We rent crop-spraying drones to farms by the day and the week. The units go out with new users, travel by van every day and come back dirty, so we want a six-rotor spraying drone built for that life, about 120 a year.

1. Payload: 10 litres (10 kg) of water-based spray mix. Mass ready to fly, with batteries but no liquid: 15.5 kg.
2. Flight: 0.17 h (10 minutes) on one charge, on a 44.4 V supply, drawing 3,100 W in hover with a full tank. Our chargers take six-cell lithium packs, one at a time.
3. Lift: at least twice the full weight, for gusts and careless descents.
4. Spray: at least 3 litres a minute over a 3 m swath. Customers want coarse drops that resist drift and fine drops that cover leaves in the same pass, with the fine drops adjustable from the pilot's controls. It must take the 110-02 flat-fan tips we stock.
5. Space: it works from a 2.2 m wide landing pad. Folded, with everything fitted, it goes into a van bay 1,000 mm square and 700 mm high. Folding needs no tools.
6. Ground: it takes a heavy landing at three times its full weight, even on one side. Only the landing gear may come closer than 140 mm to the ground, because of stubble.
7. Surroundings: rain, dust, spray mix and a garden hose at the end of each day.
8. Handling: the customer changes batteries and fills the tank without tools, in gloves. One action by hand cuts all power to the rotors.
9. Depot: a damaged arm, rotor, leg or spray fitting is changed with ordinary hand tools.
10. Price: the middle of the market. Repair over several seasons matters more to us than the lowest purchase price.

# The design

**Decisions**

1. **Loads from a full tank.** My mass budget is hub 2.2, arms 2.1, drives 4.4, landing gear 1.1, tank 1.7, spray gear 1.5, avionics 0.8 and batteries 3.95 kg. That makes 17.75 kg, or 27.75 kg full.
   - Hover: 27.75 × 9.81 / 6 = 45 N per rotor.
   - Arms: I size them for 118 N per rotor.
   - Landing: 3 × 27.75 × 9.81 = 817 N. If one skid takes it all, each of its two legs carries 408 N.

2. **Rotor size against the pad.** The motors stand 702 mm from the centre with 584 mm propellers, so the span is 2 × (702 + 292) = 1,988 mm and neighbouring tips clear by 118 mm.
   - Propellers of 655 mm on a 773 mm radius would need 11% less hover power, but would fill the 2.2 m pad to its edge.
   - Propellers of 480 mm would need about 20% more power.

3. **Arms that fold sideways.** Each arm turns 112° about an upright pin, behind its neighbour. The motors then stand 412 mm from the centre and the lamps reach 454 mm, so the folded plan, with the blades turned in, is about 910 × 840 mm. Folding downwards loses, because the hanging spray rods would swing inwards under the tank, among the pump, outlet and radar.

4. **A fold joint that doesn't rely on its pin.** Full thrust gives 118 × 0.348 = 41 N m at the joint. Carried by the 11.9 mm tongue alone, that is 41,000 / 11.9 = 3.4 kN at its edges.
   - A screwed sleeve therefore pulls two 36 mm butt faces together. At its thinnest section (42 outside, 39.6 inside) it would see only 28 MPa if it took all the bending.
   - An outside lever latch is quicker, but it catches crop and hoses.
   - An O-ring under the sleeve's lip resists loosening. A polyurethane rod holds the arm straight or folded until about 10 N at the pod frees it.

5. **Aluminium arms and plates.** The tubes are 30 × 1 mm 7075. At the hub clamp the stress is 118 × 540 / 639 = 100 MPa, about the fatigue limit of 6061, so I use the stronger alloy. Carbon tubes would save about 350 g (282 cm³ × 1.25 g/cm³), but aluminium dents where a depot hand can see it, while carbon can split inside. I accept the mass.

6. **A hub of two thin plates.** Two 2 mm plates stand 40 mm apart with a milled saddle between them for each arm. The arm's bending becomes 118 × 565 / 42 = 1.6 kN of push or pull in each plate. The lower plate, the canopy and foam seals enclose the electronics bay, but don't yet seal it at the leads and arm tubes.

7. **Drives.** Ideal hover power over six discs is 2,263 W. With rotor efficiency taken as 0.75 and electrical efficiency as 0.85, the draw is about 3.55 kW.
   - Each rotor needs 503 W at an estimated 4,000 rpm, which is 1.2 N m. The bought 180 rpm/V outrunner is rated 1.4 N m, with a 3 N m peak.
   - At 6,000 rpm it gives 45.4 × 1.5² = 102 N for 2.7 N m.
   - Each controller is limited to 45 A from the battery. 102 N takes about that much at 44.4 V, and the 91 N for twice the full weight 45 × (91 / 102)^1.5 = 38 A. With all drives at their limit the battery plugs carry 6 × 45 + 5 = 275 A, against a 30-second rating of 300 A; a limit of 50 A would make it 305 A.
   - The shaft runs in two 10 × 22 × 6 mm bearings. The controller sits in the pod behind an O-ring lid.

8. **Two packs, charged singly.** Two six-cell 16 Ah packs in series hold 710 Wh. One twelve-cell pack wouldn't suit the chargers. They lie on the tank with about 45 mm free above them, and slide out at the tail once their plugs are pulled and two straps are open. The yellow main plug cuts all power by hand, with the rotors at rest. While they turn, one guarded switch on the pilot's radio stops all six, in the air and on the ground.

9. **Tank low and central.** The polyethylene tank hangs between the legs, with a sump 33 mm below its belly. Rotational moulding needs one simple mould and leaves no welded seam. Twenty blind brass nuts are moulded in, so no screw pierces the wall.

10. **Two kinds of spray.** Four flat-fan nozzles hang under the front and rear pods. Two spinning discs hang under the side pods, 1,404 mm apart, and their speed sets the fine drops. Flow is 4 × 0.76 + 2 × 0.3 = 3.64 L/min. The nozzle rods hang from silicone roots, so crop can push them aside.

11. **Legs for stubble and hard landings.** The legs are 25 × 1 mm 7075 tube, splayed 16°. With 408 N on a leg, the stress at its socket is 408 × 132 / 435 = 124 MPa. The outlet elbow, the lowest fitting, stays about 172 mm above the ground, and the flow meter's lead about 158 mm.

12. **Leads and hoses.** Motor leads run inside the arms and pass beside the hinge pin. Three loose turns in the outer tube give the slack for folding. An 8 mm ring hose round the hub feeds a 6 mm hose along each arm.

**Making, at 120 a year**

- Hub and battery plates: laser-cut aluminium. Pump and radar brackets: cut and bent sheet.
- Arms, legs, skids and spray rods: tube, sawn and drilled; the nozzle rods are also slotted.
- Fold joints, sleeves, arm collars, leg sockets, skid tees and atomizers: turned, then milled where needed. Pods, saddles, leg collars and propeller hubs: milled. All of these need straight tool access.
- Canopy and tray: formed ASA sheet with sloping walls.
- Tank necks: turned polyethylene, spin-welded on.
- Rod roots: moulded silicone.
- Bought: motors, controllers, blades, pump, nozzles, fittings, packs, radar, camera and avionics.

**Assembly**

1. Fit the board, saddles and leg pillars to the lower plate, then add the top plate.
2. Bond and rivet the inner arms, slide them into the saddles and tighten.
3. Fit the tray, legs and skids.
4. Dress the tank and screw it to the leg collars. Only then tighten the leg clamps, so that the collars line up with its nuts.
5. Pin the outer arms, fit the sleeves and thread the leads from the hub.
6. Build each pod, plug it in, set it upright by its key screw and clamp it.
7. Hang the spray gear, run the hoses and close the hatch and canopy.
8. Test with water on a bench supply, then fit propellers and packs.

For service, a pod comes off after its lid is let down and its leads are unplugged. On a side pod the atomizer's 9 mm plug must also be taken off its leads, which leave through 7 mm holes. A damaged tube or fold joint means changing the whole arm at the hub, because its pin is pressed and its tubes are bonded. For that the canopy comes off and the tray is let down a little on the legs, so that a spanner reaches the saddle nuts.

**Check against the brief**

- Payload 10 litres: the tank holds an estimated 11 litres to the brim; to be tested.
- Dry mass 15.5 kg: missed, at an estimated 17.75 kg. Aluminium is part of the cause. At least 2.5 kg must come out of hub, drives, tank and spray gear; how has to be worked out.
- Hover power 3,100 W: missed, at about 3.55 kW, mainly through that mass. Without those 2.5 kg it is 3.55 × (25.25 / 27.75)^1.5 = 3.08 kW, under 1% inside the limit on assumed efficiencies; to be measured. That is for the rotors alone: when spraying, the pump's 60 W and the discs' 2 × 36 W make it 3.21 kW, so still more mass must come out if your limit covers spraying too.
- Supply 44.4 V, six-cell packs charged singly: met.
- Flight 0.17 h: 0.17 × 3,550 = 604 Wh for the rotors, of 710 Wh, with the tank full throughout; to be tested. Pump and discs make it 626 Wh, but with the usual fifth kept in reserve the packs give only 568 Wh. On that sum it is missed until the weight comes down or the packs grow.
- Lift twice the weight: 6 × 102 / 272 = 2.2 on paper; to be tested.
- Spray 3 L/min: 3.64 by nozzle ratings. The pump gives 5 L/min open, so its flow at 2.76 bar is to be tested, as are the swath and the drops.
- Coarse drops: not shown. An ordinary 110-02 fan is classed as fine at that pressure, so it takes air-induction tips of that size: are those in your stock of that kind?
- Fine drops set by the pilot: a throttle lead runs from the flight controller to each disc's controller; the control on the radio has to be set up and tried.
- 110-02 tips: met.
- Pad 2.2 m: met, 1,988 mm.
- Folded bay: met, about 910 × 840 × 631 mm, without tools.
- Heavy landing: the leg tubes hold by calculation, at 124 MPa against a yield of about 500 MPa. The socket screws, hub plates and skids have to be worked out, and the whole machine is to be drop-tested.
- Ground clearance 140 mm: met, about 158 mm under the flow meter's lead.
- Rain, dust, spray mix and hosing: to be tested. Before that, the electronics bay needs seals where the thin leads of the radar, pump, flow meter and camera pass 8 mm grommets, and in the inner tubes, which are open to the hose when the arms are folded.
- Batteries and filling without tools: met. Grip in wet gloves on the smooth sleeves and the filler cap is to be tested.
- One-action stop: missed. The main plug cuts all power, but on the ground only and not with the rotors turning, when the hand would pass under the blades. The guarded switch on the radio stops them then, but leaves their controllers live. How one action can cut the supply itself, without a fault in the cut-off dropping the aircraft, has to be worked out.
- Depot repair: met, by whole arm where a tube or the joint is damaged.
- Price: not costed; parts, labour and spares have to be priced before release.

One weak spot remains. The drives have no fuses, by choice, because a blown fuse could drop the aircraft. A shorted lead could start a fire, though, so each drive must get a fuse that opens only on a short; its size has to be worked out.

The model that follows has no such cut-off, no drive fuses, no bay seals at those leads and tubes, and none of the weight saving yet. All four hold up its release. Losing the weight would raise the price: would 17.75 kg, 3.55 kW and about 9 minutes' flight do instead?

design.py (build123d, millimetres) builds the pieces and their assembly, and ends with product, the parts list, where each made piece names the folder of its shop programs. Its other words: bodies: what moves as one, the first standing still; joins: how the copies of a body hold; joints: a tree, each at 0 in the pose drawn; stops: copies that meet at the end of a range; cables: drawn only; order: each copy with the way it comes from, and how far; show: about six seconds of the product at work; bends: pressed aside as the other moves; carries: the load of its use; yearly: how many are made in a year; spec: the ratings, loads, sizes and flows of such a product; drives: what moves each axis; tools: tool points with their payload; balances: it walks, flies, swims or balances. Part 1 of 4:

FILE: design.py
"""Agricultural spraying hexacopter: 10 litres, 1404 mm wheelbase, six folding arms. The nose and the filler point to -y."""
import math
from functools import cache

from build123d import *


UP = (Align.CENTER, Align.CENTER, Align.MIN)
DOWN = (Align.CENTER, Align.CENTER, Align.MAX)
PITCH = {3: 0.5, 4: 0.7, 5: 0.8}
CLEAR = {3: 3.4, 4: 4.5}
EDGE = 0.5  # lead-in chamfer
EDGE_BREAK = 0.3  # of cut edges that a hand meets, on pieces too large to tumble
SLIT = 1.2  # of every clamp


def sin(degrees):
    return math.sin(math.radians(degrees))


def cos(degrees):
    return math.cos(math.radians(degrees))


def tan(degrees):
    return math.tan(math.radians(degrees))


def polar(r, degrees, about=(0, 0)):
    return (about[0] + r * cos(degrees), about[1] + r * sin(degrees))


def mirrored(half):
    return half + [(-x, y) for x, y in reversed(half)]


def ring_of(r, count, first=0):
    return [polar(r, first + 360 * k / count) for k in range(count)]


# ---------------------------------------------------------------- layout
ARMS = 6
ARM_Z = 555  # arm axes above the floor
MOTOR_R = 702
FOLD_R = 354  # butt faces of the fold joints
FOLD = 112  # degrees that an arm folds; any further its pod would meet the next arm's fork
ATOMIZER_ARMS = (0, 3)
NOZZLE_ARMS = (1, 2, 4, 5)
PROP_ANGLES = (150, 165, 120, 170, 140, 125)

# ---------------------------------------------------------------- hub
PLATE_T, PLATE_GAP = 2, 40
LOWER_Z = ARM_Z - PLATE_GAP / 2 - PLATE_T  # undersides of the two plates
TOP_Z = ARM_Z + PLATE_GAP / 2
LOWER_REACH = 186  # over its flats, halved; without windows, it is the floor of the sealed electronics bay
RIM_SEAL, RIM_FITTED = (6, 3), 2  # foam strip under the canopy's rim
TOP_REACH, TOP_FLAT, TOP_SCALLOP, WELL_R = 169, 68, 158, 74
SHEET_T = 1.5
HATCH_R, HATCH_SLOT, HATCH_SLOT_X = 89, (16, 44), 58
HATCH_SCREWS = ring_of(80, 6, 30)
CLINCH_HOLE = 4.2
SADDLE_R = (112, 162)  # the two rings of each arm's saddle
SADDLE_T, SADDLE_W, SADDLE_BOLT, SADDLE_WEB, SADDLE_CORNER = 10, 46, 19, 2.5, 6.5
SADDLE_SPAN = SADDLE_R[1] - SADDLE_R[0]
PILLAR = (97.25, 14.4)  # the tube's limit stop, which also carries tray and canopy
WINDOW_R, WINDOW_D = sum(SADDLE_R) / 2, 26
GROMMETS = [(-20, -148), (18, -148), (0, -108), (-20, 148), (-40, -142)]  # battery plus, meter and camera, pump, radar, battery minus
GROMMET_HOLE, GROMMET_BORE, TRAY_LEAD_HOLE = 12, 8, 14
REGULATOR, REGULATOR_R, REGULATOR_ANGLE, REGULATOR_EAR = (47, 34, 24), 108, 330, 28.5  # screwed under the top plate, which cools it, 200 from the compass
REGULATOR_SCREWS = [polar(s * REGULATOR_EAR, REGULATOR_ANGLE + 90, polar(REGULATOR_R, REGULATOR_ANGLE)) for s in (-1, 1)]
ANTENNAS, ANTENNA_H = [polar(112, angle) for angle in (210, 330)], 33  # quarter-wave stubs under the plastic canopy; the top plate is their ground

CANOPY_Z, CANOPY_SIDES, CANOPY_WALL, CANOPY_R = LOWER_Z + PLATE_T + RIM_FITTED, 12, 2, 6
CANOPY_STEPS = [(185, 0), (169, 57), (107, 82)]  # half width over the flats and height: rim, shoulder, crown
CANOPY_NOTCH, CANOPY_TOP = 39, CANOPY_Z + CANOPY_STEPS[2][1]
CANOPY_LEAN = math.degrees(math.atan2(CANOPY_STEPS[0][0] - CANOPY_STEPS[1][0], CANOPY_STEPS[1][1]))
ARM_SEAL_T, ARM_SEAL_W, ARM_SEAL_BORE, ARM_SEAL_MOUTH = 5, 42, 34.1, 16  # foam that fills each notch round its collar, squeezed by a third
ARM_SEAL_R = CANOPY_STEPS[0][0] - CANOPY_WALL / 2 - (ARM_Z - CANOPY_Z) * tan(CANOPY_LEAN)
TRAY_DROP, TRAY_FLOOR_R, TRAY_RIM_R, TRAY_H, TRAY_BEND = 8, 164, 184, 7.7, 8
TRAY_DRAIN_D, TRAY_DRAIN_R = 4, (112, 140)
TRAY_Z = LOWER_Z - TRAY_DROP - SHEET_T
TRAY_LEG_HOLE = (54, 36, 9)  # length, width, and how far outboard of the socket's top

BOARD_R, BOARD_T, BOARD_LIFT = 57, 2, 8
BOARD_Z = LOWER_Z + BOARD_LIFT
BOARD_HOLES, BOARD_HOLE_D = ring_of(50, 6, 37), 3.2
XT60_R, SIGNAL_R, SIGNAL_ANGLE = 46, 47, 20
MAIN_PADS = [(-11, -26), (11, -26)]
ACCESSORY_AT = [(-14, 28), (0, 28), (14, 28)]  # power module, regulator, pump
CONTROL_AT = (0, 8)
MAIN_PAD_HOLE, PIN_HOLE, XT60_PINS, XT30_PINS = 6, 2.7, 7.2, 5

# ---------------------------------------------------------------- arms
TUBE_D, TUBE_WALL, TUBE_SEAT, CLAMP_SEAT = 30, 1, 30.3, 30.2  # bonded and clamped seats, with room for drawn tube's tolerance
KEY_HOLE, KEY_SPOT = 3.1, (6.4, 0.5)  # in a tube, for the tip of an M3 screw that clocks it and keeps it in; the flat under that screw's head
TUBE_START = 100
COLLAR_START, COLLAR_L, COLLAR_D, RIB_D, RIB_W, RIB_AT = 168, 42, 34, 38, 3, 20
COLLAR_OUT = [(COLLAR_D / 2 - EDGE, 0), (COLLAR_D / 2, EDGE), (COLLAR_D / 2, RIB_AT), (RIB_D / 2, RIB_AT), (RIB_D / 2, RIB_AT + RIB_W), (COLLAR_D / 2, RIB_AT + RIB_W),
              (COLLAR_D / 2, COLLAR_L - RIB_W), (RIB_D / 2, COLLAR_L - RIB_W), (RIB_D / 2, COLLAR_L - 1), (RIB_D / 2 - 1, COLLAR_L)]
COLLAR_IN = [(TUBE_SEAT / 2, 0), (TUBE_SEAT / 2, COLLAR_L - EDGE), (TUBE_SEAT / 2 + EDGE, COLLAR_L)]

# Fold joint, along the arm from its butt faces
SOCKET_D, HINGE_D = 34, 36
WAY, WAY_D, WAY_BORE = (-3.5, 0), 17, 15  # beside the knuckle; the harness is threaded from the hub, its slim bullet plugs first
LOCK_THREAD, LOCK_PITCH, LOCK_FROM, LOCK_TO = 39, 3, -27, -18  # trapezoidal, 30 degrees
LOCK_ROOT, LOCK_NUT_ROOT, LOCK_TIP, LOCK_FLANK, LOCK_RELIEF = 35.7, 39.3, 1.2, 15, (35.4, 4.5)
LOCK_CHAMFER = (LOCK_THREAD - LOCK_RELIEF[0]) / 2  # both ends of the fork's thread, to below its root, so that no turn runs out as a fin
LOCK_RUN_OUT = 3  # the sleeve's thread ends likewise, in a ramp of 30 degrees
LOCK_DRAW = 0.18  # screwed tight on its cone, the sleeve has taken up half the thread's backlash
RAMP, RAMP_RISE = 1.5, 0.8  # every step that the sliding sleeve meets is a ramp
FORK_END, FORK_FLOOR, FORK_RIVET_AT = -56, -30, -43
TONGUE_END, TONGUE_FLOOR, TONGUE_RIVET_AT = 41, 13, 27
RIVET_D, RIVET_HOLE, RIVET_HEAD, RIVET_SUNK, RIVET_GRIP = 3.2, 3.3, 6, 0.3, 2.9  # two in each bonded socket, at the sides, where the tube's bending stress is least
PIVOT, KNUCKLE_R, PIVOT_D, PIVOT_L, PIVOT_SPOT = (-7.5, 12), 6, 5, 20, 6
PIVOT_PRESS, PIVOT_RUN = 4.98, 5.03  # in flight the sleeve also shuts the pin in
TONGUE_T, SLOT_W, SLOT_DEPTH, EAR_BEVEL = 11.9, 12, 14, 28
BACK, BACK_END = 5, 1  # the flat of the tongue's back, from the pivot; folded, it lies on the bevel of the slot's floor, 35 mm2 at 6.5 from the pivot
# A polyurethane rod in the slot's floor brakes the knuckle's rim, and drops into a notch when the arm is straight or folded: about 10 N at the pod frees it
DETENT_D, DETENT_L, DETENT_HOLE, DETENT_SPOT, DETENT_PRELOAD = 6, 22, 5.8, 6.5, 0.3
DETENT, NOTCH = polar(BACK + DETENT_D / 2 - DETENT_PRELOAD, FOLD + 90, PIVOT), polar(BACK + DETENT_D / 2, FOLD + 90, PIVOT)
CONE_AT, SEAL_AT, SEAL_W, SEAL_FLOOR = 4, 7, 2, 31.8  # the O-ring, squeezed 20% by the sleeve's lip, brakes it against shaking loose; the thread passes clear of it
SLEEVE_D, SLEEVE_END, SLEEVE_BORE, SLEEVE_LIP, SLEEVE_LEAD_IN, SLEEVE_RELIEF, SLEEVE_TRAVEL = 42, 11, 36.1, 34.2, 35, (39.6, -15.5, -11), 33
FORK_OUT = [(SOCKET_D / 2 - EDGE, FORK_END), (SOCKET_D / 2, FORK_END + EDGE), (SOCKET_D / 2, LOCK_FROM), (LOCK_RELIEF[0] / 2, LOCK_FROM), (LOCK_THREAD / 2, LOCK_FROM + LOCK_CHAMFER),
            (LOCK_THREAD / 2, LOCK_TO - LOCK_CHAMFER), (LOCK_RELIEF[0] / 2, LOCK_TO), (LOCK_RELIEF[0] / 2, LOCK_TO + LOCK_RELIEF[1]), (HINGE_D / 2, LOCK_TO + LOCK_RELIEF[1] + RAMP),
            (HINGE_D / 2, -EDGE), (HINGE_D / 2 - EDGE, 0)]
FORK_IN = [(TUBE_SEAT / 2 + EDGE, FORK_END), (TUBE_SEAT / 2, FORK_END + EDGE), (TUBE_SEAT / 2, FORK_FLOOR), (0, FORK_FLOOR)]
TONGUE_TIP = PIVOT[0] - KNUCKLE_R
TONGUE_OUT = [(HINGE_D / 2, TONGUE_TIP), (HINGE_D / 2, CONE_AT), (SOCKET_D / 2, CONE_AT + 1), (SOCKET_D / 2, SEAL_AT), (SEAL_FLOOR / 2, SEAL_AT), (SEAL_FLOOR / 2, SEAL_AT + SEAL_W), (SOCKET_D / 2, SEAL_AT + SEAL_W),
              (SOCKET_D / 2, TONGUE_END - EDGE), (SOCKET_D / 2 - EDGE, TONGUE_END)]
TONGUE_IN = [(0, TONGUE_FLOOR), (TUBE_SEAT / 2, TONGUE_FLOOR), (TUBE_SEAT / 2, TONGUE_END - EDGE), (TUBE_SEAT / 2 + EDGE, TONGUE_END)]
SLEEVE_OUT = [(SLEEVE_D / 2 - EDGE, LOCK_FROM), (SLEEVE_D / 2, LOCK_FROM + EDGE), (SLEEVE_D / 2, SLEEVE_END - 2), (SLEEVE_D / 2 - 2, SLEEVE_END)]
SLEEVE_CONE_END = CONE_AT + (HINGE_D - SLEEVE_LEAD_IN) / 2  # from here a lead-in of 15 degrees takes the O-ring
SLEEVE_IN = [(SLEEVE_RELIEF[0] / 2, LOCK_FROM), (SLEEVE_BORE / 2, LOCK_FROM + (SLEEVE_RELIEF[0] - SLEEVE_BORE) / 2),
             (SLEEVE_BORE / 2, SLEEVE_RELIEF[1] - LOCK_RUN_OUT), (SLEEVE_RELIEF[0] / 2, SLEEVE_RELIEF[1]),
             (SLEEVE_RELIEF[0] / 2, SLEEVE_RELIEF[2]), (SLEEVE_BORE / 2 + RAMP_RISE, SLEEVE_RELIEF[2]), (SLEEVE_BORE / 2, SLEEVE_RELIEF[2] + RAMP),
             (SLEEVE_BORE / 2, CONE_AT - (SLEEVE_BORE - HINGE_D) / 2), (SLEEVE_LEAD_IN / 2, SLEEVE_CONE_END), (SLEEVE_LIP / 2, SLEEVE_CONE_END + RAMP), (SLEEVE_LIP / 2, SLEEVE_END)]

# Motor pod, from the point where the motor's axis meets the arm's
POD_R, POD_TOP, POD_FLOOR, POD_DECK, POD_CAVITY, POD_BLEND = 35, 19, -8, 4, 58, 8
POD_RECESS, POD_RECESS_H = 65, 12  # lightens the drum above the lid's screws
CLAMP_END, CLAMP_ROOT, CLAMP_FLOOR, CLAMP_D = -90, -40, -43, 37
CLAMP_HALF, CLAMP_EAR_TOP, CLAMP_BLEND, CLAMP_SPOT = 25.5, 6, 6.5, 6.4
CLAMP_SCREWS = [(x, y) for x in (-84, -68) for y in (-22, 22)]
CLAMP_DISC, CLAMP_DISC_AT = 50, (-66, 37)  # the slitting saw and where it stops
NOSE_END, NOSE_W, NOSE_TOP, NOSE_CORNER = 48, 30, 14, 3
LAMP, LAMP_Z, LAMP_DEEP, LAMP_CORNER = (24, 13), 3, 8, 3
POD_LEVELS = [(CLAMP_HALF, True, 7), (19, True, NOSE_TOP), (19, False, POD_TOP)]  # half width of the neck, whether it has the nose, top
POD_KEY_X = -76  # the screw that sets the thrust axis upright
HARNESS_HOLE, HARNESS_Z, HARNESS_SEAL_L, LEAD_HOLE, DRAIN_X, DRAIN_D = 14, 5, 8, 5, -55, 7
LEAD_SEAL_OVERSIZE = 1.08  # a free seal against its hole
WIRE_D, SIGNAL_D, BATTERY_LEAD_D = 3.5, 2.4, 8  # silicone leads: 14 AWG, a throttle's pair, 6 AWG
HARNESS_LEADS = [(-4, WIRE_D), (0, WIRE_D), (4, SIGNAL_D)]  # plus, minus and throttle: place in the pod's seal, and diameter
PHASE_LEADS, ATOMIZER_LEADS = [(x, WIRE_D) for x in (-4, 0, 4)], [(-1.1, 3.6), (2, 2)]
LID_SCREWS, MOTOR_SCREWS, PHASE_HOLE = ring_of(32, 4, 45), ring_of(17.5, 4, 45), (21.5, 0, 14)
LID_H, LID_FLANGE, LID_SPIGOT, LID_FLOOR, LID_FOOT_R = 12, 3, 5, 5, 22
LID_SEAL, LID_SEAL_FLOOR = (1.5, 3.5), 55.7
LID_OUT = [(LID_FOOT_R, -LID_H), (28.5, -LID_FLANGE), (POD_R - EDGE, -LID_FLANGE), (POD_R, EDGE - LID_FLANGE), (POD_R, 0), (POD_CAVITY / 2 - 0.05, 0), (POD_CAVITY / 2 - 0.05, LID_SEAL[0]),
           (LID_SEAL_FLOOR / 2, LID_SEAL[0]), (LID_SEAL_FLOOR / 2, LID_SEAL[1]), (POD_CAVITY / 2 - 0.05, LID_SEAL[1]), (POD_CAVITY / 2 - 0.05, LID_SPIGOT - EDGE), (POD_CAVITY / 2 - 0.05 - EDGE, LID_SPIGOT)]
LID_IN = [(0, LID_FLOOR - LID_H), (LID_FOOT_R, LID_FLOOR - LID_H), (26, LID_SPIGOT)]
HANGER_SCREWS = [(0, -14), (0, 14)]
HANG_Z = POD_FLOOR - LID_H

# 6215 outrunner, from its mounting face
MOTOR_D, MOTOR_BASE_T, MOTOR_H, MOTOR_BOSS, MOTOR_LEAD_HOLE = 70, 4.5, 35, 2.5, 15.5
STATOR_D, STATOR_H, STATOR_Z, STATOR_BORE, STATOR_SLOTS, MAGNETS = 62, 15, 10, 27, 24, 28
SHAFT_D, BEARING_D, BEARING_SEAT, BEARING_W, BEARING_Z = 10, 22, 21.99, 6, (3, 21)  # 6900 bearings in M7 seats
PROP_SCREWS = ring_of(10, 4, 45)
PROP_R, BLADE_PIVOT, BLADE_ROOT_R, BLADE_ROOT_T = 292, 20, 9, 5.7
BUSH_D, BUSH_SEAT, BLADE_WASHER_T = 6, 2, 1.6  # a steel bush, seated in hub and cap, takes a blade's pull of 1600 N off its screw
BLADE_SHIM_T, BLADE_SPRING = 0.15, (16, 6.4, 0.3, 0.75)  # the disc spring sits at mid travel: it holds the root and takes up the tolerance and swell of the nylon
HUB_L, HUB_W, HUB_FLOOR, HUB_GAP, HUB_BLOCK, HUB_CORNER, HUB_PILOT = 60, 26, 6, 8, 21, 3, 6
HUB_Z = POD_TOP + MOTOR_H + MOTOR_BOSS
# Distance from the pivot, chord, pitch angle, thickness
BLADE_STATIONS = [(20, 16, 0, 5.4), (38, 26, 14, 5.4), (62, 44, 20, 5), (95, 52, 17, 4.4), (140, 48, 13, 3.6), (195, 38, 10, 2.8), (245, 26, 8, 2), (PROP_R - BLADE_PIVOT, 11, 7, 1.2)]
STOP_CORNER = (BLADE_PIVOT - HUB_BLOCK / 2 + HUB_CORNER, HUB_W / 2 - HUB_CORNER)
BLADE_SWING = round(180 - math.degrees(math.atan2(STOP_CORNER[1], STOP_CORNER[0]) + math.asin((BLADE_ROOT_R + HUB_CORNER) / math.hypot(*STOP_CORNER))), 1)

# ---------------------------------------------------------------- nozzles and atomizers
ROOT_L, ROOT_D, ROOT_FLANGE, ROOT_FLANGE_T, ROOT_SOCKET, ROOT_GRIP, ROOT_BORE = 38, 19, (40, 22), 3.5, 24, 13.4, 11
ROOT_SPACER, ROOT_WASHER_T = (6, 3.2, 3), 0.8  # the screws clamp on spacers, and squeeze the flange 14%
ROD_D, ROD_WALL, ROD_L, ROD_SLOT, ROD_SLOT_AT, ROD_SCREW_AT = 14, 1, 138, (44, 7), -48, 8
ROD_Z = HANG_Z - ROOT_L + ROOT_SOCKET
NOZZLE_Z = ROD_Z - ROD_L
VALVE_Z, BAYONET_Z, TIP_Z = -17, -33, -57
STEM_D, STEM_L, BARB_L, BARB_BORE = 11.7, 16, 11, 2.6  # the nozzle's stem and hose barb, inside the rod
SPACER_D, SPACER_BORE, SPACER_L = 40, 22, 18
MOUNT_D, MOUNT_FLANGE, MOUNT_L, MOUNT_SOCKET, MOUNT_BOLT_AT = 52, 8, 84, 40, -70
MOUNT_GROOVES, MOUNT_GROOVE = (-81.5, -77.5), (1.5, 0.4)  # they leave two ribs at the sleeve's end
POLE_D, POLE_WALL, POLE_SEAT, POLE_SLEEVE, POLE_WAY = 18, 1, 18.15, 21, 14
BARREL_Z, BARREL_D, BARREL_L, BARREL_BORE, BARREL_DEEP = -248, 38, 48, 33, 30
CAP_FLANGE, CAP_H, CAP_SPIGOT, CAP_BOLT_AT, CAP_SCREW_AT = 4, 24, 7, 14, -3.5
FEED_D, FEED_DEEP, FEED_Z, FEED_SPOT, SPINDLE_D, SPINDLE_WAY = 10, 9, -42.5, (10, 18), 4, 5
LIP_SEAL_D, LIP_SEAL_W, LIP_SEAL_Z = 10, 4, -37  # keeps the liquid from the motor
WEEP_D, WEEPS = 2, ((1, -31.8), (-1, -28.8))  # side and height: one drains the room behind the seal, one the motor's well
SPINNER_SCREWS, SPINNER_SEAT = [(0, -9.5), (0, 9.5)], (6, 13)
DISC_D, DISC_GAP, DISC_H, DISC_HUB, DISC_GROOVES, DISC_GROOVE = 70, 2, 13, 20, 18, (9, 1.5, 1)
DISC_PIN_D, DISC_PIN_L, DISC_PIN_AT = 1.5, 18, -9  # through hub and spindle, it drives the disc and carries it
MOUNT_Z = HANG_Z - SPACER_L
POLE_Z = MOUNT_Z - MOUNT_L + MOUNT_SOCKET
POLE_L = POLE_Z - BARREL_Z - CAP_FLANGE
DISC_Z = BARREL_Z - BARREL_L - DISC_GAP
SPACER_OUT = [(SPACER_D / 2 - 1, -SPACER_L), (SPACER_D / 2, 1 - SPACER_L), (SPACER_D / 2, -1), (SPACER_D / 2 - 1, 0)]
SPACER_IN = [(SPACER_BORE / 2, -SPACER_L), (SPACER_BORE / 2, 0)]
MOUNT_OUT = [(POLE_SLEEVE / 2 - EDGE, -MOUNT_L), (POLE_SLEEVE / 2, EDGE - MOUNT_L), (POLE_SLEEVE / 2, -MOUNT_FLANGE), (MOUNT_D / 2 - 2, -MOUNT_FLANGE), (MOUNT_D / 2, 2 - MOUNT_FLANGE), (MOUNT_D / 2, -1), (MOUNT_D / 2 - 1, 0)]
MOUNT_IN = [(POLE_SEAT / 2 + EDGE, -MOUNT_L), (POLE_SEAT / 2, EDGE - MOUNT_L), (POLE_SEAT / 2, MOUNT_SOCKET - MOUNT_L), (POLE_WAY / 2, MOUNT_SOCKET - MOUNT_L), (POLE_WAY / 2, 0)]
CAP_OUT = [(BARREL_BORE / 2 - 0.05 - EDGE, -CAP_SPIGOT), (BARREL_BORE / 2 - 0.05, EDGE - CAP_SPIGOT), (BARREL_BORE / 2 - 0.05, 0), (BARREL_D / 2, 0), (BARREL_D / 2, 2), (POLE_SLEEVE / 2, 8),
           (POLE_SLEEVE / 2, CAP_H - EDGE), (POLE_SLEEVE / 2 - EDGE, CAP_H)]
CAP_IN = [(POLE_WAY / 2, -CAP_SPIGOT), (POLE_WAY / 2, CAP_FLANGE), (POLE_SEAT / 2, CAP_FLANGE), (POLE_SEAT / 2, CAP_H - EDGE), (POLE_SEAT / 2 + EDGE, CAP_H)]
BARREL_OUT = [(BARREL_D / 2 - EDGE, -BARREL_L), (BARREL_D / 2, EDGE - BARREL_L), (BARREL_D / 2, 0)]
BARREL_IN = [(FEED_D / 2, -BARREL_L), (FEED_D / 2, FEED_DEEP - BARREL_L), (SPINDLE_WAY / 2, FEED_DEEP - BARREL_L), (SPINDLE_WAY / 2, LIP_SEAL_Z), (LIP_SEAL_D / 2, LIP_SEAL_Z),
             (LIP_SEAL_D / 2, -BARREL_DEEP - EDGE), (LIP_SEAL_D / 2 + EDGE, -BARREL_DEEP), (BARREL_BORE / 2, -BARREL_DEEP), (BARREL_BORE / 2, -EDGE), (BARREL_BORE / 2 + EDGE, 0)]
DISC_OUT = [(DISC_HUB / 2 - 1, -DISC_H), (DISC_HUB / 2, 1 - DISC_H), (DISC_HUB / 2, -5), (DISC_D / 2 - 1, -4), (DISC_D / 2, -3), (DISC_D / 2, 0)]
DISC_IN = [(SPINDLE_D / 2, -DISC_H), (SPINDLE_D / 2, 0)]

# ---------------------------------------------------------------- landing gear, along the leg from the skid's axis
LEG_D, LEG_WALL, LEG_SEAT, LEG_SPLAY, LEG_Y = 25, 1, 25.2, 16, 65
SKID_X, SKID_L, SKID_SEAT, FOAM_D, FOAM_BORE = 271, 490, 25.3, 38, 23
BOSS_D, EAR_W, EAR_OUT, EAR_SCREW, EAR_BLEND = 32, 12, 24.5, 20, 3.5
SLIT_DISC, SLIT_DISC_AT = 40, 31  # the slitting saw, and its centre from the tube's axis
TEE_EYE, TEE_W, TEE_NECK, TEE_FLOOR, TEE_H, TEE_EAR, TEE_FLAT, TEE_SPOT, TEE_SLIT_TO = 33, 22, 18, 24, 68, 16, 15.5, 7, 54
TEE_SCREWS = (TEE_H - TEE_EAR / 4, TEE_H - 3 * TEE_EAR / 4)
TEE_OUT = [(20, -17), (20, 3), (BOSS_D / 2, 16), (BOSS_D / 2, TEE_H - TEE_EAR)]
LEG_SOCKET_AT, LEG_SOCKET_DEEP, LEG_SOCKET_EAR, LEG_SOCKET_SLIT_TO, LEG_SOCKET_THREAD = 478, 36, 14, 24, 9
LEG_SOCKET_SCREWS = ring_of(9, 3)  # through both plates and a pillar between them
LEG_COLLAR_AT, LEG_COLLAR_T, TAB_W, TAB_HOLE, TAB_DIP, TAB_GRIP, TAB_SPOT = 314, 8, 16, 65, 2.5, 3.5, 8
LEG_SOCKET_KEY = 22  # a screw in socket and collar clocks each on the leg; their holes leave the play that the tank's nuts need
LEG_KEYS = (LEG_COLLAR_AT + LEG_COLLAR_T / 2, LEG_SOCKET_AT + LEG_SOCKET_KEY)
LEG_TOP = (LOWER_Z - FOAM_D / 2) / cos(LEG_SPLAY)
LEG_TOP_X = SKID_X - LEG_TOP * sin(LEG_SPLAY)
LEG_L = LEG_SOCKET_AT + LEG_SOCKET_DEEP - TEE_FLOOR
FOAM_L = SKID_L / 2 - LEG_Y - TEE_W / 2

# ---------------------------------------------------------------- tank, from the middle of its top
TANK_Z, TANK_WALL, TANK_R = 404, 3, 14
NUT_FLATS, NUT_L, NUT_THREAD, NUT_WAIST = 8, 10, 8.5, (6.4, 3, 6)  # blind inserts, moulded in: the wall runs unbroken over them
TANK_WASHER_T = 1
BELLY_SLOPE, FRONT_SLOPE, FILLER_TILT = 34, 51, 10
TAB_SEAT = Pos(-TAB_HOLE, 0, LEG_COLLAR_T - TAB_DIP) * Rot(0, LEG_SPLAY - BELLY_SLOPE, 0)  # the end of a collar's tab lies along the belly
SEAT = (Pos(SKID_X, 0, FOAM_D / 2 - TANK_Z) * Rot(0, -LEG_SPLAY, 0) * Pos(0, 0, LEG_COLLAR_AT) * TAB_SEAT * Pos(0, 0, TANK_WASHER_T)).position
SUMP, BELLY_Z, BROW = (-116, -180), -147, (-150, 0)
NOSE_Y, NOSE_R, NOSE_FLARE = -215, 65, 16
SLOPE_TOP, NOSE_TOP_END = polar(150, 180 - FRONT_SLOPE, SUMP), polar(-150, FILLER_TILT, BROW)
# Four rounded blocks make the tank: each has a plan and a section (their right halves) and a side
HULL_SECTION = [polar(-125, BELLY_SLOPE, (SEAT.X, SEAT.Z)), polar(28, BELLY_SLOPE, (SEAT.X, SEAT.Z)), (120, 20)]
HULL_SIDE = [polar((BELLY_Z - SUMP[1]) / sin(FRONT_SLOPE), 180 - FRONT_SLOPE, SUMP), (128, BELLY_Z), (170, -100), (170, -50), (140, 0), BROW, polar(-60, FILLER_TILT, BROW), SLOPE_TOP]
TANK_BLOCKS = [([(48, -200), (150, -122), (150, -56), (70, 54)], HULL_SECTION, HULL_SIDE),
               ([(70, -64), (150, 46), (150, 96), (76, 182)], HULL_SECTION, HULL_SIDE),
               ([(100, -220), (100, 100)], [(54, -190), (82, -90)], [SUMP, (-50, SUMP[1]), (70, -132), (70, -100), polar(103, 180 - FRONT_SLOPE, SUMP)]),
               (None, [(140, -200), (140, 20)], [(-160, -112), (-110, -112), (-110, 0), BROW, NOSE_TOP_END, (-298, -40)])]
# Both necks are turned and spin-welded on; their caps hide them
FILLER_THREAD, FILLER_PITCH, FILLER_NECK, FILLER_BORE, FILLER_HOLE, FILLER_FLANGE = 96, 3, 20, 76, 82, 100
OUTLET_Y, OUTLET_THREAD, OUTLET_PITCH, OUTLET_NECK, OUTLET_BORE, OUTLET_HOLE, OUTLET_FLANGE = -80, 36, 2, 16, 20, 25, 42
NECK_FLANGE_T, GASKET_T, GASKET_FITTED, CAP_SKIRT = 2.5, 2, 1.6, 4


def neck_out(thread, pitch, high, hole, flange):
    root, run_out = thread / 2 - 0.75 * pitch, NECK_FLANGE_T + 1.5 * pitch
    return [(hole / 2 - 0.1 - EDGE, -TANK_WALL), (hole / 2 - 0.1, EDGE - TANK_WALL), (hole / 2 - 0.1, 0), (flange / 2, 0), (flange / 2, NECK_FLANGE_T), (root, NECK_FLANGE_T), (root, run_out),
            (thread / 2, run_out), (thread / 2, high - 0.65 * pitch), (thread / 2 - 0.65 * pitch, high)]


BEAD_W, STRAINER_SEAT, STRAINER_FLANGE = 0.8, 2, (85, 1.5)  # the filler neck ends in a narrow bead, which a hand can press into the gasket
FILLER_NECK_OUT = neck_out(FILLER_THREAD, FILLER_PITCH, FILLER_NECK, FILLER_HOLE, FILLER_FLANGE)
BEAD_R = FILLER_NECK_OUT[-1][0] - BEAD_W
FILLER_NECK_IN = [(FILLER_BORE / 2, -TANK_WALL), (FILLER_BORE / 2, FILLER_NECK - STRAINER_SEAT), (BEAD_R - STRAINER_SEAT, FILLER_NECK - STRAINER_SEAT), (BEAD_R, FILLER_NECK)]
OUTLET_NECK_OUT, OUTLET_NECK_IN = neck_out(OUTLET_THREAD, OUTLET_PITCH, OUTLET_NECK, OUTLET_HOLE, OUTLET_FLANGE), [(OUTLET_BORE / 2, -TANK_WALL), (OUTLET_BORE / 2, OUTLET_NECK)]
RELIEF = 0.6  # of the caps' threads, on the diameter; it also holds the gasket
FILLER_GASKET, OUTLET_GASKET = (FILLER_THREAD + RELIEF, 84), (OUTLET_THREAD + RELIEF, 23)
FILLER_CAP_D, FILLER_CAP_TOP, FILLER_BOSS, VENT_D, FLUTES, FLUTE_R, FLUTE_DEEP = 114, 3, (24, 4), 5, 12, 9, 2.5
OUTLET_CAP_D, OUTLET_CAP_TOP = 44, 9
PORT_THREAD, PORT_PITCH = 13.16, 1.337  # G1/4
FILLER_SEAT, OUTLET_SEAT = FILLER_NECK + GASKET_FITTED, OUTLET_NECK + GASKET_FITTED
FILLER_CROWN, OUTLET_CROWN = FILLER_SEAT + FILLER_CAP_TOP, OUTLET_SEAT + OUTLET_CAP_TOP
FILLER_RELIEF, OUTLET_RELIEF = 4.6, 4
FILLER_CAP_OUT = [(FILLER_CAP_D / 2 - 1, CAP_SKIRT), (FILLER_CAP_D / 2, CAP_SKIRT + 1), (FILLER_CAP_D / 2, FILLER_CROWN - 2), (FILLER_CAP_D / 2 - 2, FILLER_CROWN), (FILLER_BOSS[0] / 2, FILLER_CROWN),
                  (FILLER_BOSS[0] / 2 - 2, FILLER_CROWN + FILLER_BOSS[1])]
FILLER_CAP_IN = [(FILLER_THREAD / 2, CAP_SKIRT), (FILLER_THREAD / 2, FILLER_SEAT - FILLER_RELIEF), (FILLER_GASKET[0] / 2, FILLER_SEAT - FILLER_RELIEF), (FILLER_GASKET[0] / 2, FILLER_SEAT), (0, FILLER_SEAT)]
OUTLET_CAP_OUT = [(OUTLET_CAP_D / 2 - EDGE, CAP_SKIRT), (OUTLET_CAP_D / 2, CAP_SKIRT + EDGE), (OUTLET_CAP_D / 2, OUTLET_CROWN - 4), (OUTLET_CAP_D / 2 - 4, OUTLET_CROWN)]
OUTLET_CAP_IN = [(OUTLET_THREAD / 2, CAP_SKIRT), (OUTLET_THREAD / 2, OUTLET_SEAT - OUTLET_RELIEF), (OUTLET_GASKET[0] / 2, OUTLET_SEAT - OUTLET_RELIEF), (OUTLET_GASKET[0] / 2, OUTLET_SEAT),
                 (PORT_THREAD / 2, OUTLET_SEAT), (PORT_THREAD / 2, OUTLET_CROWN)]

DECK, DECK_Y, DECK_SCREWS = (196, 188), 6, [(x, y) for x in (-80, 80) for y in (-86, 86)]  # battery plate
DECK_LIFT = 4  # room to thread the straps under it
DECK_SLOTS = [(x, y) for x in (-26, 26) for y in range(-60, 61, 20)]
PACK, PAD_T, STRAP_X, STRAP_W, STRAP_T = (195, 77, 65), 1.5, 60, 20, 1.5
BEND_R = 2
BRACKET_W, BRACKET_L, BRACKET_LIFT, BRACKET_FLANGE, FLANGE_L, SHELF_W, SHELF_H = 100, 86, 6, 14, 84, 34, 58
BRACKET_SCREWS = [(x, y) for x in (-40, 40) for y in (15, 77)]
BRACKET_WINDOWS, BRACKET_WINDOW = [(x, y) for x in (-33, 33) for y in (30, 62)], (20, 17)
PUMP_SCREWS = [(x, y) for x in (-30, 30) for y in (10, 46)]
PUMP_AXIS, PUMP_PORT, BARB_ROOT = 24, (38, -10, 26), 23
CAMERA_Z, CAMERA_SCREWS = 44, (-6, 6)
RADAR, RADAR_Y, RADAR_DROP, RADAR_WEB, RADAR_CHEEK = (64, 82, 26), 91, 4.5, 44, 18
RADAR_NUTS, RADAR_SCREWS, RADAR_SCREW_Z = [(-18, 0), (18, 0)], (-12, 12), 12

TANK = Pos(0, 0, TANK_Z)
FILLER = Pos(0, NOSE_Y, (NOSE_Y - BROW[0]) * tan(FILLER_TILT)) * Rot(FILLER_TILT, 0, 0)
OUTLET = Pos(0, OUTLET_Y, SUMP[1]) * Rot(180, 0, 0)
FRONT = Pos(0, *SUMP) * Rot(180 - FRONT_SLOPE, 0, 0)  # y runs up the front slope, z out of it
BELLY = Pos(0, RADAR_Y, BELLY_Z) * Rot(0, 180, 0)
FLANKS = [Rot(0, 0, turn) * Pos(SEAT.X, 0, SEAT.Z) * Rot(0, 180 - BELLY_SLOPE, 0) for turn in (0, 180)]  # x runs down the belly
NUTS = {"mount": [flank * Pos(0, y) for flank in FLANKS for y in (-LEG_Y, LEG_Y)],
        "deck": [Pos(x, y + DECK_Y) for x, y in DECK_SCREWS],
        "pump": [FRONT * Pos(*at) for at in BRACKET_SCREWS],
        "radar": [BELLY * Pos(*at) for at in RADAR_NUTS],
        "spare": [FRONT * Pos(x, 94) for x in (-27, 27)] + [flank * Pos(42, s * y) for flank, s in zip(FLANKS, (1, -1)) for y in (-66, -19)]}
ALL_NUTS = [at for group in NUTS.values() for at in group]

HOSE_D, MAIN_HOSE_D, PUMP_HOSE_D = 6, 8, 10
RING_R, TEE_BODY, FEED_ANGLE, TIE_R = 219, 15, 20, (500, 596)
RING_DROP, HOSE_DROP = (TUBE_D + TEE_BODY) / 2, (TUBE_D + HOSE_D) / 2 + 0.2
POLE_TIE_Z, POLE_HOSE = -102, (POLE_SLEEVE + HOSE_D) / 2 + 0.2


# ================================================================ shared features
def half_section(outside, inside=(), axis=Axis.Z):
    """The section of a turned piece from its (radius, length) points, both lists running the same way."""
    core = list(inside) or [(0, outside[0][1]), (0, outside[-1][1])]
    if core[0][1] != outside[0][1]:
        core.insert(0, (0, outside[0][1]))
    if core[-1][1] != outside[-1][1]:
        core.append((0, outside[-1][1]))
    points = [*outside, *reversed(core)]
    with BuildSketch(Plane.XZ if axis == Axis.Z else Plane.XY) as section:
        Polygon(*(points if axis == Axis.Z else [(a, r) for r, a in reversed(points)]), align=None)
    return section.sketch


def tapped(d, depth):
    """A blind thread at the current locations, drilled three pitches deeper."""
    Cylinder(d / 2, depth, align=DOWN, mode=Mode.SUBTRACT)
    Cylinder((d - PITCH[d]) / 2, depth + 3 * PITCH[d], align=DOWN, mode=Mode.SUBTRACT)


def key_seat(at, d):
    """Where the head of a clocking screw bears on a boss of that diameter, along the z of at."""
    return at * Pos(0, 0, d / 2 - KEY_SPOT[1])


def key_thread(at, d):
    with Locations(key_seat(at, d)):
        Cylinder(KEY_SPOT[0] / 2, 2 * KEY_SPOT[1], align=UP, mode=Mode.SUBTRACT)
        Cylinder(3 / 2, d / 4, align=DOWN, mode=Mode.SUBTRACT)


def near(vertices, *points):
    return [min(vertices, key=lambda v: math.hypot(v.X - x, v.Y - y)) for x, y in points]


def on_arms(*points):
    """The same points on all six arms, seen from above."""
    return [polar(math.hypot(x, y), 60 * k + math.degrees(math.atan2(y, x))) for k in range(ARMS) for x, y in points]


def tube(d, wall, length):
    with BuildPart() as stock:
        Cylinder(d / 2, length, align=UP)
        Cylinder(d / 2 - wall, length, align=UP, mode=Mode.SUBTRACT)
    return stock.part


# ================================================================ hub
SADDLE_BOLTS = on_arms(*[(r, s * SADDLE_BOLT) for r in SADDLE_R for s in (-1, 1)])
PILLARS = on_arms(PILLAR)
TRAY_DRAINS = on_arms(*[(r, s * SADDLE_BOLT) for r in TRAY_DRAIN_R for s in (-1, 1)])
LEG_TOPS = [(s * LEG_TOP_X, y) for s in (1, -1) for y in (-s * LEG_Y, s * LEG_Y)]
TRAY_LEG_HOLES = [(x + math.copysign(TRAY_LEG_HOLE[2], x), y) for x, y in LEG_TOPS]
SOCKET_BOLTS = [(x + math.copysign(1, x) * u, y + math.copysign(1, x) * v) for x, y in LEG_TOPS for u, v in LEG_SOCKET_SCREWS]


def rim_outline(reach):
    with BuildSketch() as outline:
        RegularPolygon(reach, CANOPY_SIDES, major_radius=False, rotation=180 / CANOPY_SIDES)
        fillet(outline.vertices(), CANOPY_R + reach - CANOPY_STEPS[0][0] + 1)
    return outline.sketch


def make_lower_plate():
    with BuildPart() as plate:
        with BuildSketch():
            add(rim_outline(LOWER_REACH))
            for d, places in ((CLEAR[3], SADDLE_BOLTS + PILLARS), (CLEAR[4], SOCKET_BOLTS), (CLINCH_HOLE, BOARD_HOLES), (GROMMET_HOLE, GROMMETS)):
                with Locations(*places):
                    Circle(d / 2, mode=Mode.SUBTRACT)
        extrude(amount=PLATE_T)
        chamfer([edge for face in plate.faces().filter_by(Plane.XY) for edge in face.outer_wire().edges()], EDGE_BREAK)
    return plate.part


def make_top_plate():
    with BuildPart() as plate:
        with BuildSketch() as outline:
            Polygon(*on_arms((TOP_REACH, -TOP_FLAT / 2), (TOP_REACH, TOP_FLAT / 2), polar(TOP_SCALLOP, 18), polar(TOP_SCALLOP, 42)), align=None)
            RegularPolygon(WELL_R, 12, rotation=15, mode=Mode.SUBTRACT)
            fillet(outline.vertices(), 6)
            for d, places in ((CLEAR[3], SADDLE_BOLTS + PILLARS + ring_of(SADDLE_R[0], ARMS)), (CLEAR[4], SOCKET_BOLTS), (CLINCH_HOLE, HATCH_SCREWS + REGULATOR_SCREWS), (WINDOW_D, ring_of(WINDOW_R, ARMS))):
                with Locations(*places):
                    Circle(d / 2, mode=Mode.SUBTRACT)
        extrude(amount=PLATE_T)
    return plate.part


def make_hatch_plate():
    with BuildPart() as plate:
        with BuildSketch() as outline:
            RegularPolygon(HATCH_R, 12, rotation=15)
            fillet(outline.vertices(), 6)
            with Locations(*HATCH_SCREWS):
                Circle(CLEAR[3] / 2, mode=Mode.SUBTRACT)
            with Locations((-HATCH_SLOT_X, 0), (HATCH_SLOT_X, 0)):
                RectangleRounded(*HATCH_SLOT, 5, mode=Mode.SUBTRACT)
        extrude(amount=SHEET_T)
    return plate.part


def saddle_window():
    with BuildSketch() as window:
        with Locations((0, SADDLE_WEB + SADDLE_T)):
            RectangleRounded(SADDLE_SPAN - SADDLE_T, SADDLE_W + 2 * SADDLE_T, SADDLE_CORNER)
    return window.sketch


def make_root_saddle():
    """Two slit rings that their through bolts draw shut; the web between them turns the arm's bending into push and pull in the plates."""
    with BuildPart() as saddle:
        Box(SADDLE_SPAN + SADDLE_T, SADDLE_W, PLATE_GAP)
        extrude(saddle_window(), amount=PLATE_GAP, both=True, mode=Mode.SUBTRACT)
        with Locations(Plane.YZ.offset((SADDLE_SPAN + SADDLE_T) / 2)):
            CounterSinkHole(CLAMP_SEAT / 2, CLAMP_SEAT / 2 + EDGE, counter_sink_angle=90)
        Box(2 * SADDLE_SPAN, SADDLE_W, SLIT, align=(Align.CENTER, Align.MIN, Align.CENTER), mode=Mode.SUBTRACT)
        with GridLocations(SADDLE_SPAN, 2 * SADDLE_BOLT, 2, 2):
            Hole(CLEAR[3] / 2)
        with Locations((-SADDLE_SPAN / 2, 0)):
            Cylinder(3 / 2, PLATE_GAP, align=UP, mode=Mode.SUBTRACT)  # M3, for the screw that keeps the tube from pulling out
    return saddle.part


def canopy_body(inset):
    """The faceted cap with its edges rounded; it runs on below the rim."""
    (rim, _), (shoulder, high), (crown, top) = CANOPY_STEPS
    skirt = rim + 30 * (rim - shoulder) / high
    with BuildSketch() as core:
        Polygon(*mirrored([(skirt, -30), (shoulder, high), (crown, top)]), align=None)
        offset(amount=-CANOPY_R, kind=Kind.INTERSECTION)
    with BuildPart() as body:
        for k in range(CANOPY_SIDES // 2):
            extrude(Rot(0, 0, 360 * k / CANOPY_SIDES) * Location(Plane.XZ) * core.sketch, amount=2 * rim, both=True, mode=Mode.INTERSECT if k else Mode.ADD)
        offset(amount=CANOPY_R - inset, kind=Kind.ARC)
    return body.part


def make_canopy():
    with BuildPart() as canopy:
        add(canopy_body(0))
        add(canopy_body(CANOPY_WALL), mode=Mode.SUBTRACT)
        split(bisect_by=Plane.XY)
        for k in range(ARMS // 2):
            with BuildSketch(Plane.YZ.rotated((0, 0, 60 * k))):
                with Locations((0, ARM_Z - CANOPY_Z - CANOPY_NOTCH / 2)):
                    SlotCenterToCenter(CANOPY_NOTCH, CANOPY_NOTCH, rotation=90)
            extrude(amount=2 * CANOPY_STEPS[0][0], both=True, mode=Mode.SUBTRACT)
        with Locations(*PILLARS):
            Hole(CLEAR[3] / 2)
    return canopy.part


def make_arm_seal():
    """A horseshoe, drawn free; its feet stand on the rim's seal."""
    with BuildPart() as seal:
        with BuildSketch():
            Circle(ARM_SEAL_W / 2)
            Rectangle(ARM_SEAL_W, ARM_SEAL_W, align=(Align.CENTER, Align.MAX))
            split(bisect_by=Plane.ZX.offset(CANOPY_Z - ARM_Z))
            Circle(ARM_SEAL_BORE / 2, mode=Mode.SUBTRACT)
            Rectangle(ARM_SEAL_MOUTH, ARM_SEAL_W, align=(Align.CENTER, Align.MAX), mode=Mode.SUBTRACT)
        extrude(amount=ARM_SEAL_T)
    return seal.part


def tray_body(inset, height):
    slope = math.degrees(math.atan2(TRAY_H, TRAY_RIM_R - TRAY_FLOOR_R))
    corner = TRAY_FLOOR_R - inset * tan(slope / 2)
    with BuildPart() as body:
        revolve(half_section([(corner, inset), (corner + (height - inset) / tan(slope), height)]), Axis.Z)
        fillet(body.edges().filter_by(GeomType.CIRCLE).sort_by(Axis.Z)[0], TRAY_BEND - inset)
    return body.part


def make_tray():
    with BuildPart() as tray:
        add(tray_body(0, TRAY_H + 3))
        add(tray_body(SHEET_T, TRAY_H + 4), mode=Mode.SUBTRACT)
        Cylinder(TRAY_RIM_R, 4 * TRAY_H, mode=Mode.INTERSECT)
        with BuildSketch():
            with Locations(*TRAY_LEG_HOLES):
                SlotOverall(*TRAY_LEG_HOLE[:2])
            for d, places in ((CLEAR[3], PILLARS), (TRAY_LEAD_HOLE, GROMMETS), (TRAY_DRAIN_D, TRAY_DRAINS)):
                with Locations(*places):
                    Circle(d / 2)
        extrude(amount=TRAY_H, mode=Mode.SUBTRACT)
    return tray.part


def make_distribution_board():
    with BuildPart() as board:
        Cylinder(BOARD_R, BOARD_T, align=UP)
        with Locations(*BOARD_HOLES):
            Hole(BOARD_HOLE_D / 2)
        with Locations(*MAIN_PADS):
            Hole(MAIN_PAD_HOLE / 2)
        with Locations(*on_arms((XT60_R, -XT60_PINS / 2), (XT60_R, XT60_PINS / 2)), *[(x + s * XT30_PINS / 2, y) for x, y in ACCESSORY_AT for s in (-1, 1)]):
            Hole(PIN_HOLE / 2)
    return board.part


# ================================================================ arms
INNER_L = FOLD_R + FORK_FLOOR - TUBE_START
OUTER_L = MOTOR_R + CLAMP_FLOOR - FOLD_R - TONGUE_FLOOR
ALONG_X = Rot(0, 90, 0)


def rivet_seats(x):
    """On both sides of a socket, with z pointing out of it."""
    return [Pos(x, 0) * Rot(90 * s, 0, 0) * Pos(0, 0, SOCKET_D / 2 - RIVET_SUNK) for s in (-1, 1)]


def rivet_holes(x):
    with Locations(*rivet_seats(x)):
        CounterSinkHole(RIVET_HOLE / 2, RIVET_HEAD / 2, 2 * RIVET_GRIP, counter_sink_angle=118)


def make_inner_tube():
    with BuildPart() as part:
        add(ALONG_X * tube(TUBE_D, TUBE_WALL, INNER_L))
        rivet_holes(FOLD_R + FORK_RIVET_AT - TUBE_START)
        with Locations((SADDLE_R[0] - TUBE_START, 0)):
            Cylinder(KEY_HOLE / 2, TUBE_D, align=UP, mode=Mode.SUBTRACT)
    return part.part


def make_outer_tube():
    with BuildPart() as part:
        add(ALONG_X * tube(TUBE_D, TUBE_WALL, OUTER_L))
        rivet_holes(TONGUE_RIVET_AT - TONGUE_FLOOR)
        with Locations((OUTER_L + POD_KEY_X - CLAMP_FLOOR, 0)):
            Cylinder(KEY_HOLE / 2, TUBE_D, align=UP, mode=Mode.SUBTRACT)
        with Locations((OUTER_L + DRAIN_X - CLAMP_FLOOR, 0)):
            Cylinder(DRAIN_D / 2, TUBE_D, align=DOWN, mode=Mode.SUBTRACT)  # drains the arm, and lets an atomizer's leads out
    return part.part


def make_root_collar():
    with BuildPart() as collar:
        revolve(half_section(COLLAR_OUT, COLLAR_IN, Axis.X), Axis.X)
    return collar.part


def lock_groove(root, depth):
    """One turn of the lock thread's groove from x = 0, with its floor at that diameter; a negative depth for the nut's."""
    r, mouth = root / 2, LOCK_TIP / 2 + abs(depth) * tan(LOCK_FLANK)
    with BuildPart() as groove:
        with BuildLine() as path:
            Helix(LOCK_PITCH, LOCK_PITCH, r)
        with BuildSketch(Plane.XZ):
            Polygon((r, LOCK_TIP / 2), (r, -LOCK_TIP / 2), (r + depth, -mouth), (r + depth, mouth), align=None)
        sweep(path=path.line, is_frenet=True)
    return ALONG_X * groove.part


FOLD_STOP = Pos(*PIVOT) * Rot(0, 0, FOLD - 90) * Pos(-BACK, 0)
EAR_CORNER = Pos(0, PIVOT[1]) * Rot(0, 0, EAR_BEVEL)


def make_hinge_fork():
    turn = lock_groove(LOCK_ROOT, 2)
    with BuildPart() as fork:
        revolve(half_section(FORK_OUT, FORK_IN, Axis.X), Axis.X)
        for n in range(-1, 4):
            add(Pos(LOCK_FROM + (n - 0.5) * LOCK_PITCH, 0) * turn, mode=Mode.SUBTRACT)
        with Locations(Plane.YZ.offset(FORK_FLOOR) * Pos(*WAY)):
            Cylinder(WAY_D / 2, -FORK_FLOOR, align=UP, mode=Mode.SUBTRACT)
        Box(SLOT_DEPTH, HINGE_D, SLOT_W, align=(Align.MAX, Align.MIN, Align.CENTER), mode=Mode.SUBTRACT)
        with Locations(FOLD_STOP):
            Box(BACK, HINGE_D, SLOT_W, align=(Align.MIN, Align.MIN, Align.CENTER), mode=Mode.SUBTRACT)
        with Locations(EAR_CORNER):  # the tongue's butt face swings past here
            Box(BACK, HINGE_D, HINGE_D, align=(Align.MIN, Align.CENTER, Align.CENTER), mode=Mode.SUBTRACT)
        with Locations((*PIVOT, PIVOT_L / 2)):
            Cylinder(PIVOT_SPOT / 2, HINGE_D, align=UP, mode=Mode.SUBTRACT)
            Hole(PIVOT_PRESS / 2)
        with Locations((*DETENT, DETENT_L / 2)):  # the drill starts on this flat, and the rod is pressed in flush with it
            Cylinder(DETENT_SPOT / 2, HINGE_D, align=UP, mode=Mode.SUBTRACT)
            Hole(DETENT_HOLE / 2)
        rivet_holes(FORK_RIVET_AT)
    return fork.part

def make_hinge_tongue():
    with BuildPart() as tongue:
        revolve(half_section(TONGUE_OUT, TONGUE_IN, Axis.X), Axis.X)
        with BuildPart(mode=Mode.SUBTRACT):  # all before the butt face but the knuckle
            Box(HINGE_D, 2 * HINGE_D, 2 * HINGE_D, align=(Align.MAX, Align.CENTER, Align.CENTER))
            with BuildSketch():
                with Locations((0, PIVOT[1])):
                    SlotCenterToCenter(-2 * PIVOT[0], 2 * KNUCKLE_R)
            extrude(amount=TONGUE_T / 2, both=True, mode=Mode.SUBTRACT)
        with Locations(Plane.YZ * Pos(*WAY)):
            Cylinder(WAY_D / 2, TONGUE_FLOOR, align=UP, mode=Mode.SUBTRACT)
        with BuildSketch():  # the flat back, whose end is the notch of the folded arm, and the notch of the straight one
            with Locations(((PIVOT[0] + BACK_END) / 2, PIVOT[1] + BACK + DETENT_D / 2)):
                SlotCenterToCenter(BACK_END - PIVOT[0], DETENT_D)
            with Locations(NOTCH):
                Circle(DETENT_D / 2)
        extrude(amount=HINGE_D, both=True, mode=Mode.SUBTRACT)
        with Locations(PIVOT):
            Hole(PIVOT_RUN / 2)
        rivet_holes(TONGUE_RIVET_AT)
    return tongue.part


def make_lock_sleeve():
    turn = lock_groove(LOCK_NUT_ROOT, -2)
    with BuildPart() as sleeve:
        revolve(half_section(SLEEVE_OUT, SLEEVE_IN, Axis.X), Axis.X)
        for n in range(-1, 4):
            add(Pos(LOCK_FROM + LOCK_DRAW + n * LOCK_PITCH, 0) * turn, mode=Mode.SUBTRACT)
    return sleeve.part


def pod_plan(half, nose):
    """The drum seen from above, with a neck of that half width, and with or without the lamp's nose."""
    with BuildSketch() as plan:
        Circle(POD_R)
        Rectangle(-CLAMP_END, 2 * half, align=(Align.MAX, Align.CENTER))
        fillet(near(plan.vertices(), *[(-math.sqrt(POD_R**2 - half**2), s * half) for s in (-1, 1)]), 2 * POD_BLEND)
        if nose:
            Rectangle(NOSE_END, NOSE_W, align=(Align.MIN, Align.CENTER))
            fillet(near(plan.vertices(), (NOSE_END, NOSE_W / 2), (NOSE_END, -NOSE_W / 2)), NOSE_CORNER)
            fillet(near(plan.vertices(), *[(math.sqrt(POD_R**2 - NOSE_W**2 / 4), s * NOSE_W / 2) for s in (-1, 1)]), POD_BLEND)
    return plan.sketch


def clamp_section():
    with BuildSketch() as section:
        Circle(CLAMP_D / 2)
        with Locations((0, (CLAMP_EAR_TOP + POD_FLOOR) / 2)):
            Rectangle(2 * CLAMP_HALF, CLAMP_EAR_TOP - POD_FLOOR)
        fillet(section.vertices().filter_by(lambda v: abs(v.X) < CLAMP_D / 2 - 0.1), CLAMP_BLEND)
    return section.sketch


def make_motor_pod():
    with BuildPart() as pod:
        for half, nose, top in POD_LEVELS:
            extrude(Pos(0, 0, POD_FLOOR) * pod_plan(half, nose), amount=top - POD_FLOOR)
        split(bisect_by=Plane.YZ.offset(CLAMP_ROOT))
        extrude(Plane.YZ.offset(CLAMP_END) * clamp_section(), amount=CLAMP_ROOT - CLAMP_END)
        with Locations(Plane.YZ.offset(CLAMP_END)):
            Cylinder(CLAMP_SEAT / 2, CLAMP_FLOOR - CLAMP_END, align=UP, mode=Mode.SUBTRACT)
            Cone(CLAMP_SEAT / 2 + EDGE, CLAMP_SEAT / 2, EDGE, align=UP, mode=Mode.SUBTRACT)
            with Locations((0, HARNESS_Z)):
                Cylinder(HARNESS_HOLE / 2, -CLAMP_END, align=UP, mode=Mode.SUBTRACT)
        with Locations((0, 0, POD_TOP - POD_DECK)):
            Cylinder(POD_CAVITY / 2, 2 * POD_R, align=DOWN, mode=Mode.SUBTRACT)
            Cylinder(POD_RECESS / 2, POD_RECESS_H, align=DOWN, mode=Mode.SUBTRACT)
        with Locations((0, 0, POD_FLOOR)):
            Cone(POD_CAVITY / 2 + EDGE, POD_CAVITY / 2, EDGE, align=UP, mode=Mode.SUBTRACT)
        with Locations(*[Pos(*at, POD_FLOOR) * Rot(180, 0, 0) for at in LID_SCREWS]):
            tapped(3, 7)
        with Locations(*[(*at, POD_TOP) for at in MOTOR_SCREWS]):
            Hole(CLEAR[4] / 2, POD_DECK)
        with Locations((*PHASE_HOLE[:2], POD_TOP)):
            Hole(PHASE_HOLE[2] / 2, POD_DECK)
        with Locations((DRAIN_X, 0)):
            Cylinder(DRAIN_D / 2, CLAMP_D, align=DOWN, mode=Mode.SUBTRACT)
        key_thread(Pos(POD_KEY_X, 0), CLAMP_D)
        with BuildSketch():  # a slit through each ear, which four screws draw shut
            with Locations(*[(CLAMP_DISC_AT[0] - CLAMP_DISC / 2, s * CLAMP_DISC_AT[1]) for s in (-1, 1)]):
                SlotCenterToCenter(CLAMP_DISC, CLAMP_DISC)
        extrude(amount=SLIT / 2, both=True, mode=Mode.SUBTRACT)
        with Locations(*CLAMP_SCREWS):
            Hole(3 / 2)
            Cylinder(CLEAR[3] / 2, CLAMP_EAR_TOP, align=UP, mode=Mode.SUBTRACT)
            with Locations((0, 0, CLAMP_EAR_TOP)):
                Cylinder(CLAMP_SPOT / 2, CLAMP_EAR_TOP, align=UP, mode=Mode.SUBTRACT)
        with BuildSketch(Plane.YZ.offset(NOSE_END)):
            with Locations((0, LAMP_Z)):
                RectangleRounded(*LAMP, LAMP_CORNER)
        extrude(amount=-LAMP_DEEP, mode=Mode.SUBTRACT)
        with Locations(Pos(0, 0, LAMP_Z + 2) * ALONG_X):
            Cylinder(LEAD_HOLE / 2, NOSE_END, align=UP, mode=Mode.SUBTRACT)
    return pod.part


def make_pod_lid():
    with BuildPart() as lid:
        revolve(half_section(LID_OUT, LID_IN), Axis.Z)
        with Locations(*LID_SCREWS):
            Hole(CLEAR[3] / 2)
        with Locations(*HANGER_SCREWS):
            Hole(3 / 2)
    return lid.part


def hub_outline():
    with BuildSketch() as outline:
        RectangleRounded(HUB_L, HUB_W, HUB_W / 2 - 3)
    return outline.sketch


def make_propeller_hub():
    with BuildPart() as hub:
        extrude(hub_outline(), amount=HUB_FLOOR)
        with BuildSketch(Plane.XY.offset(HUB_FLOOR)):
            RectangleRounded(HUB_BLOCK, HUB_W, HUB_CORNER)  # its corners stop the blades
        extrude(amount=HUB_GAP)
        Hole(HUB_PILOT / 2)
        with Locations(*PROP_SCREWS):
            Hole(CLEAR[3] / 2)
        with Locations((-BLADE_PIVOT, 0, HUB_FLOOR), (BLADE_PIVOT, 0, HUB_FLOOR)):
            CounterBoreHole(4 / 2, BUSH_D / 2, BUSH_SEAT)
    return hub.part


def make_propeller_cap():
    with BuildPart() as cap:
        extrude(hub_outline(), amount=PLATE_T)
        with Locations(*PROP_SCREWS):
            Hole(CLEAR[3] / 2)
        with Locations((-BLADE_PIVOT, 0), (BLADE_PIVOT, 0)):
            Hole(BUSH_D / 2)
    return cap.part


# ================================================================ nozzle rods and atomizers
def make_rod_root():
    """Soft, so that a rod that strikes the crop bends aside."""
    with BuildPart() as root:
        with BuildSketch():
            SlotOverall(*ROOT_FLANGE, rotation=90)
        extrude(amount=-ROOT_FLANGE_T)
        Cylinder(ROOT_D / 2, ROOT_L, align=DOWN)
        Hole(ROOT_BORE / 2)
        with Locations((0, 0, -ROOT_L)):
            Hole(ROOT_GRIP / 2, ROOT_SOCKET)
        with Locations(*HANGER_SCREWS):
            Hole(ROOT_SPACER[0] / 2)
    return root.part


def make_nozzle_rod():
    with BuildPart() as rod:
        add(Pos(0, 0, -ROD_L) * tube(ROD_D, ROD_WALL, ROD_L))
        with BuildSketch(Plane.YZ):
            with Locations((0, ROD_SLOT_AT)):
                SlotOverall(*ROD_SLOT, rotation=90)  # the hose goes in here
            with Locations((0, ROD_SCREW_AT - ROD_L)):
                Circle(CLEAR[3] / 2)
        extrude(amount=-ROD_D, mode=Mode.SUBTRACT)
    return rod.part


ACROSS = Rot(90, 0, 0)
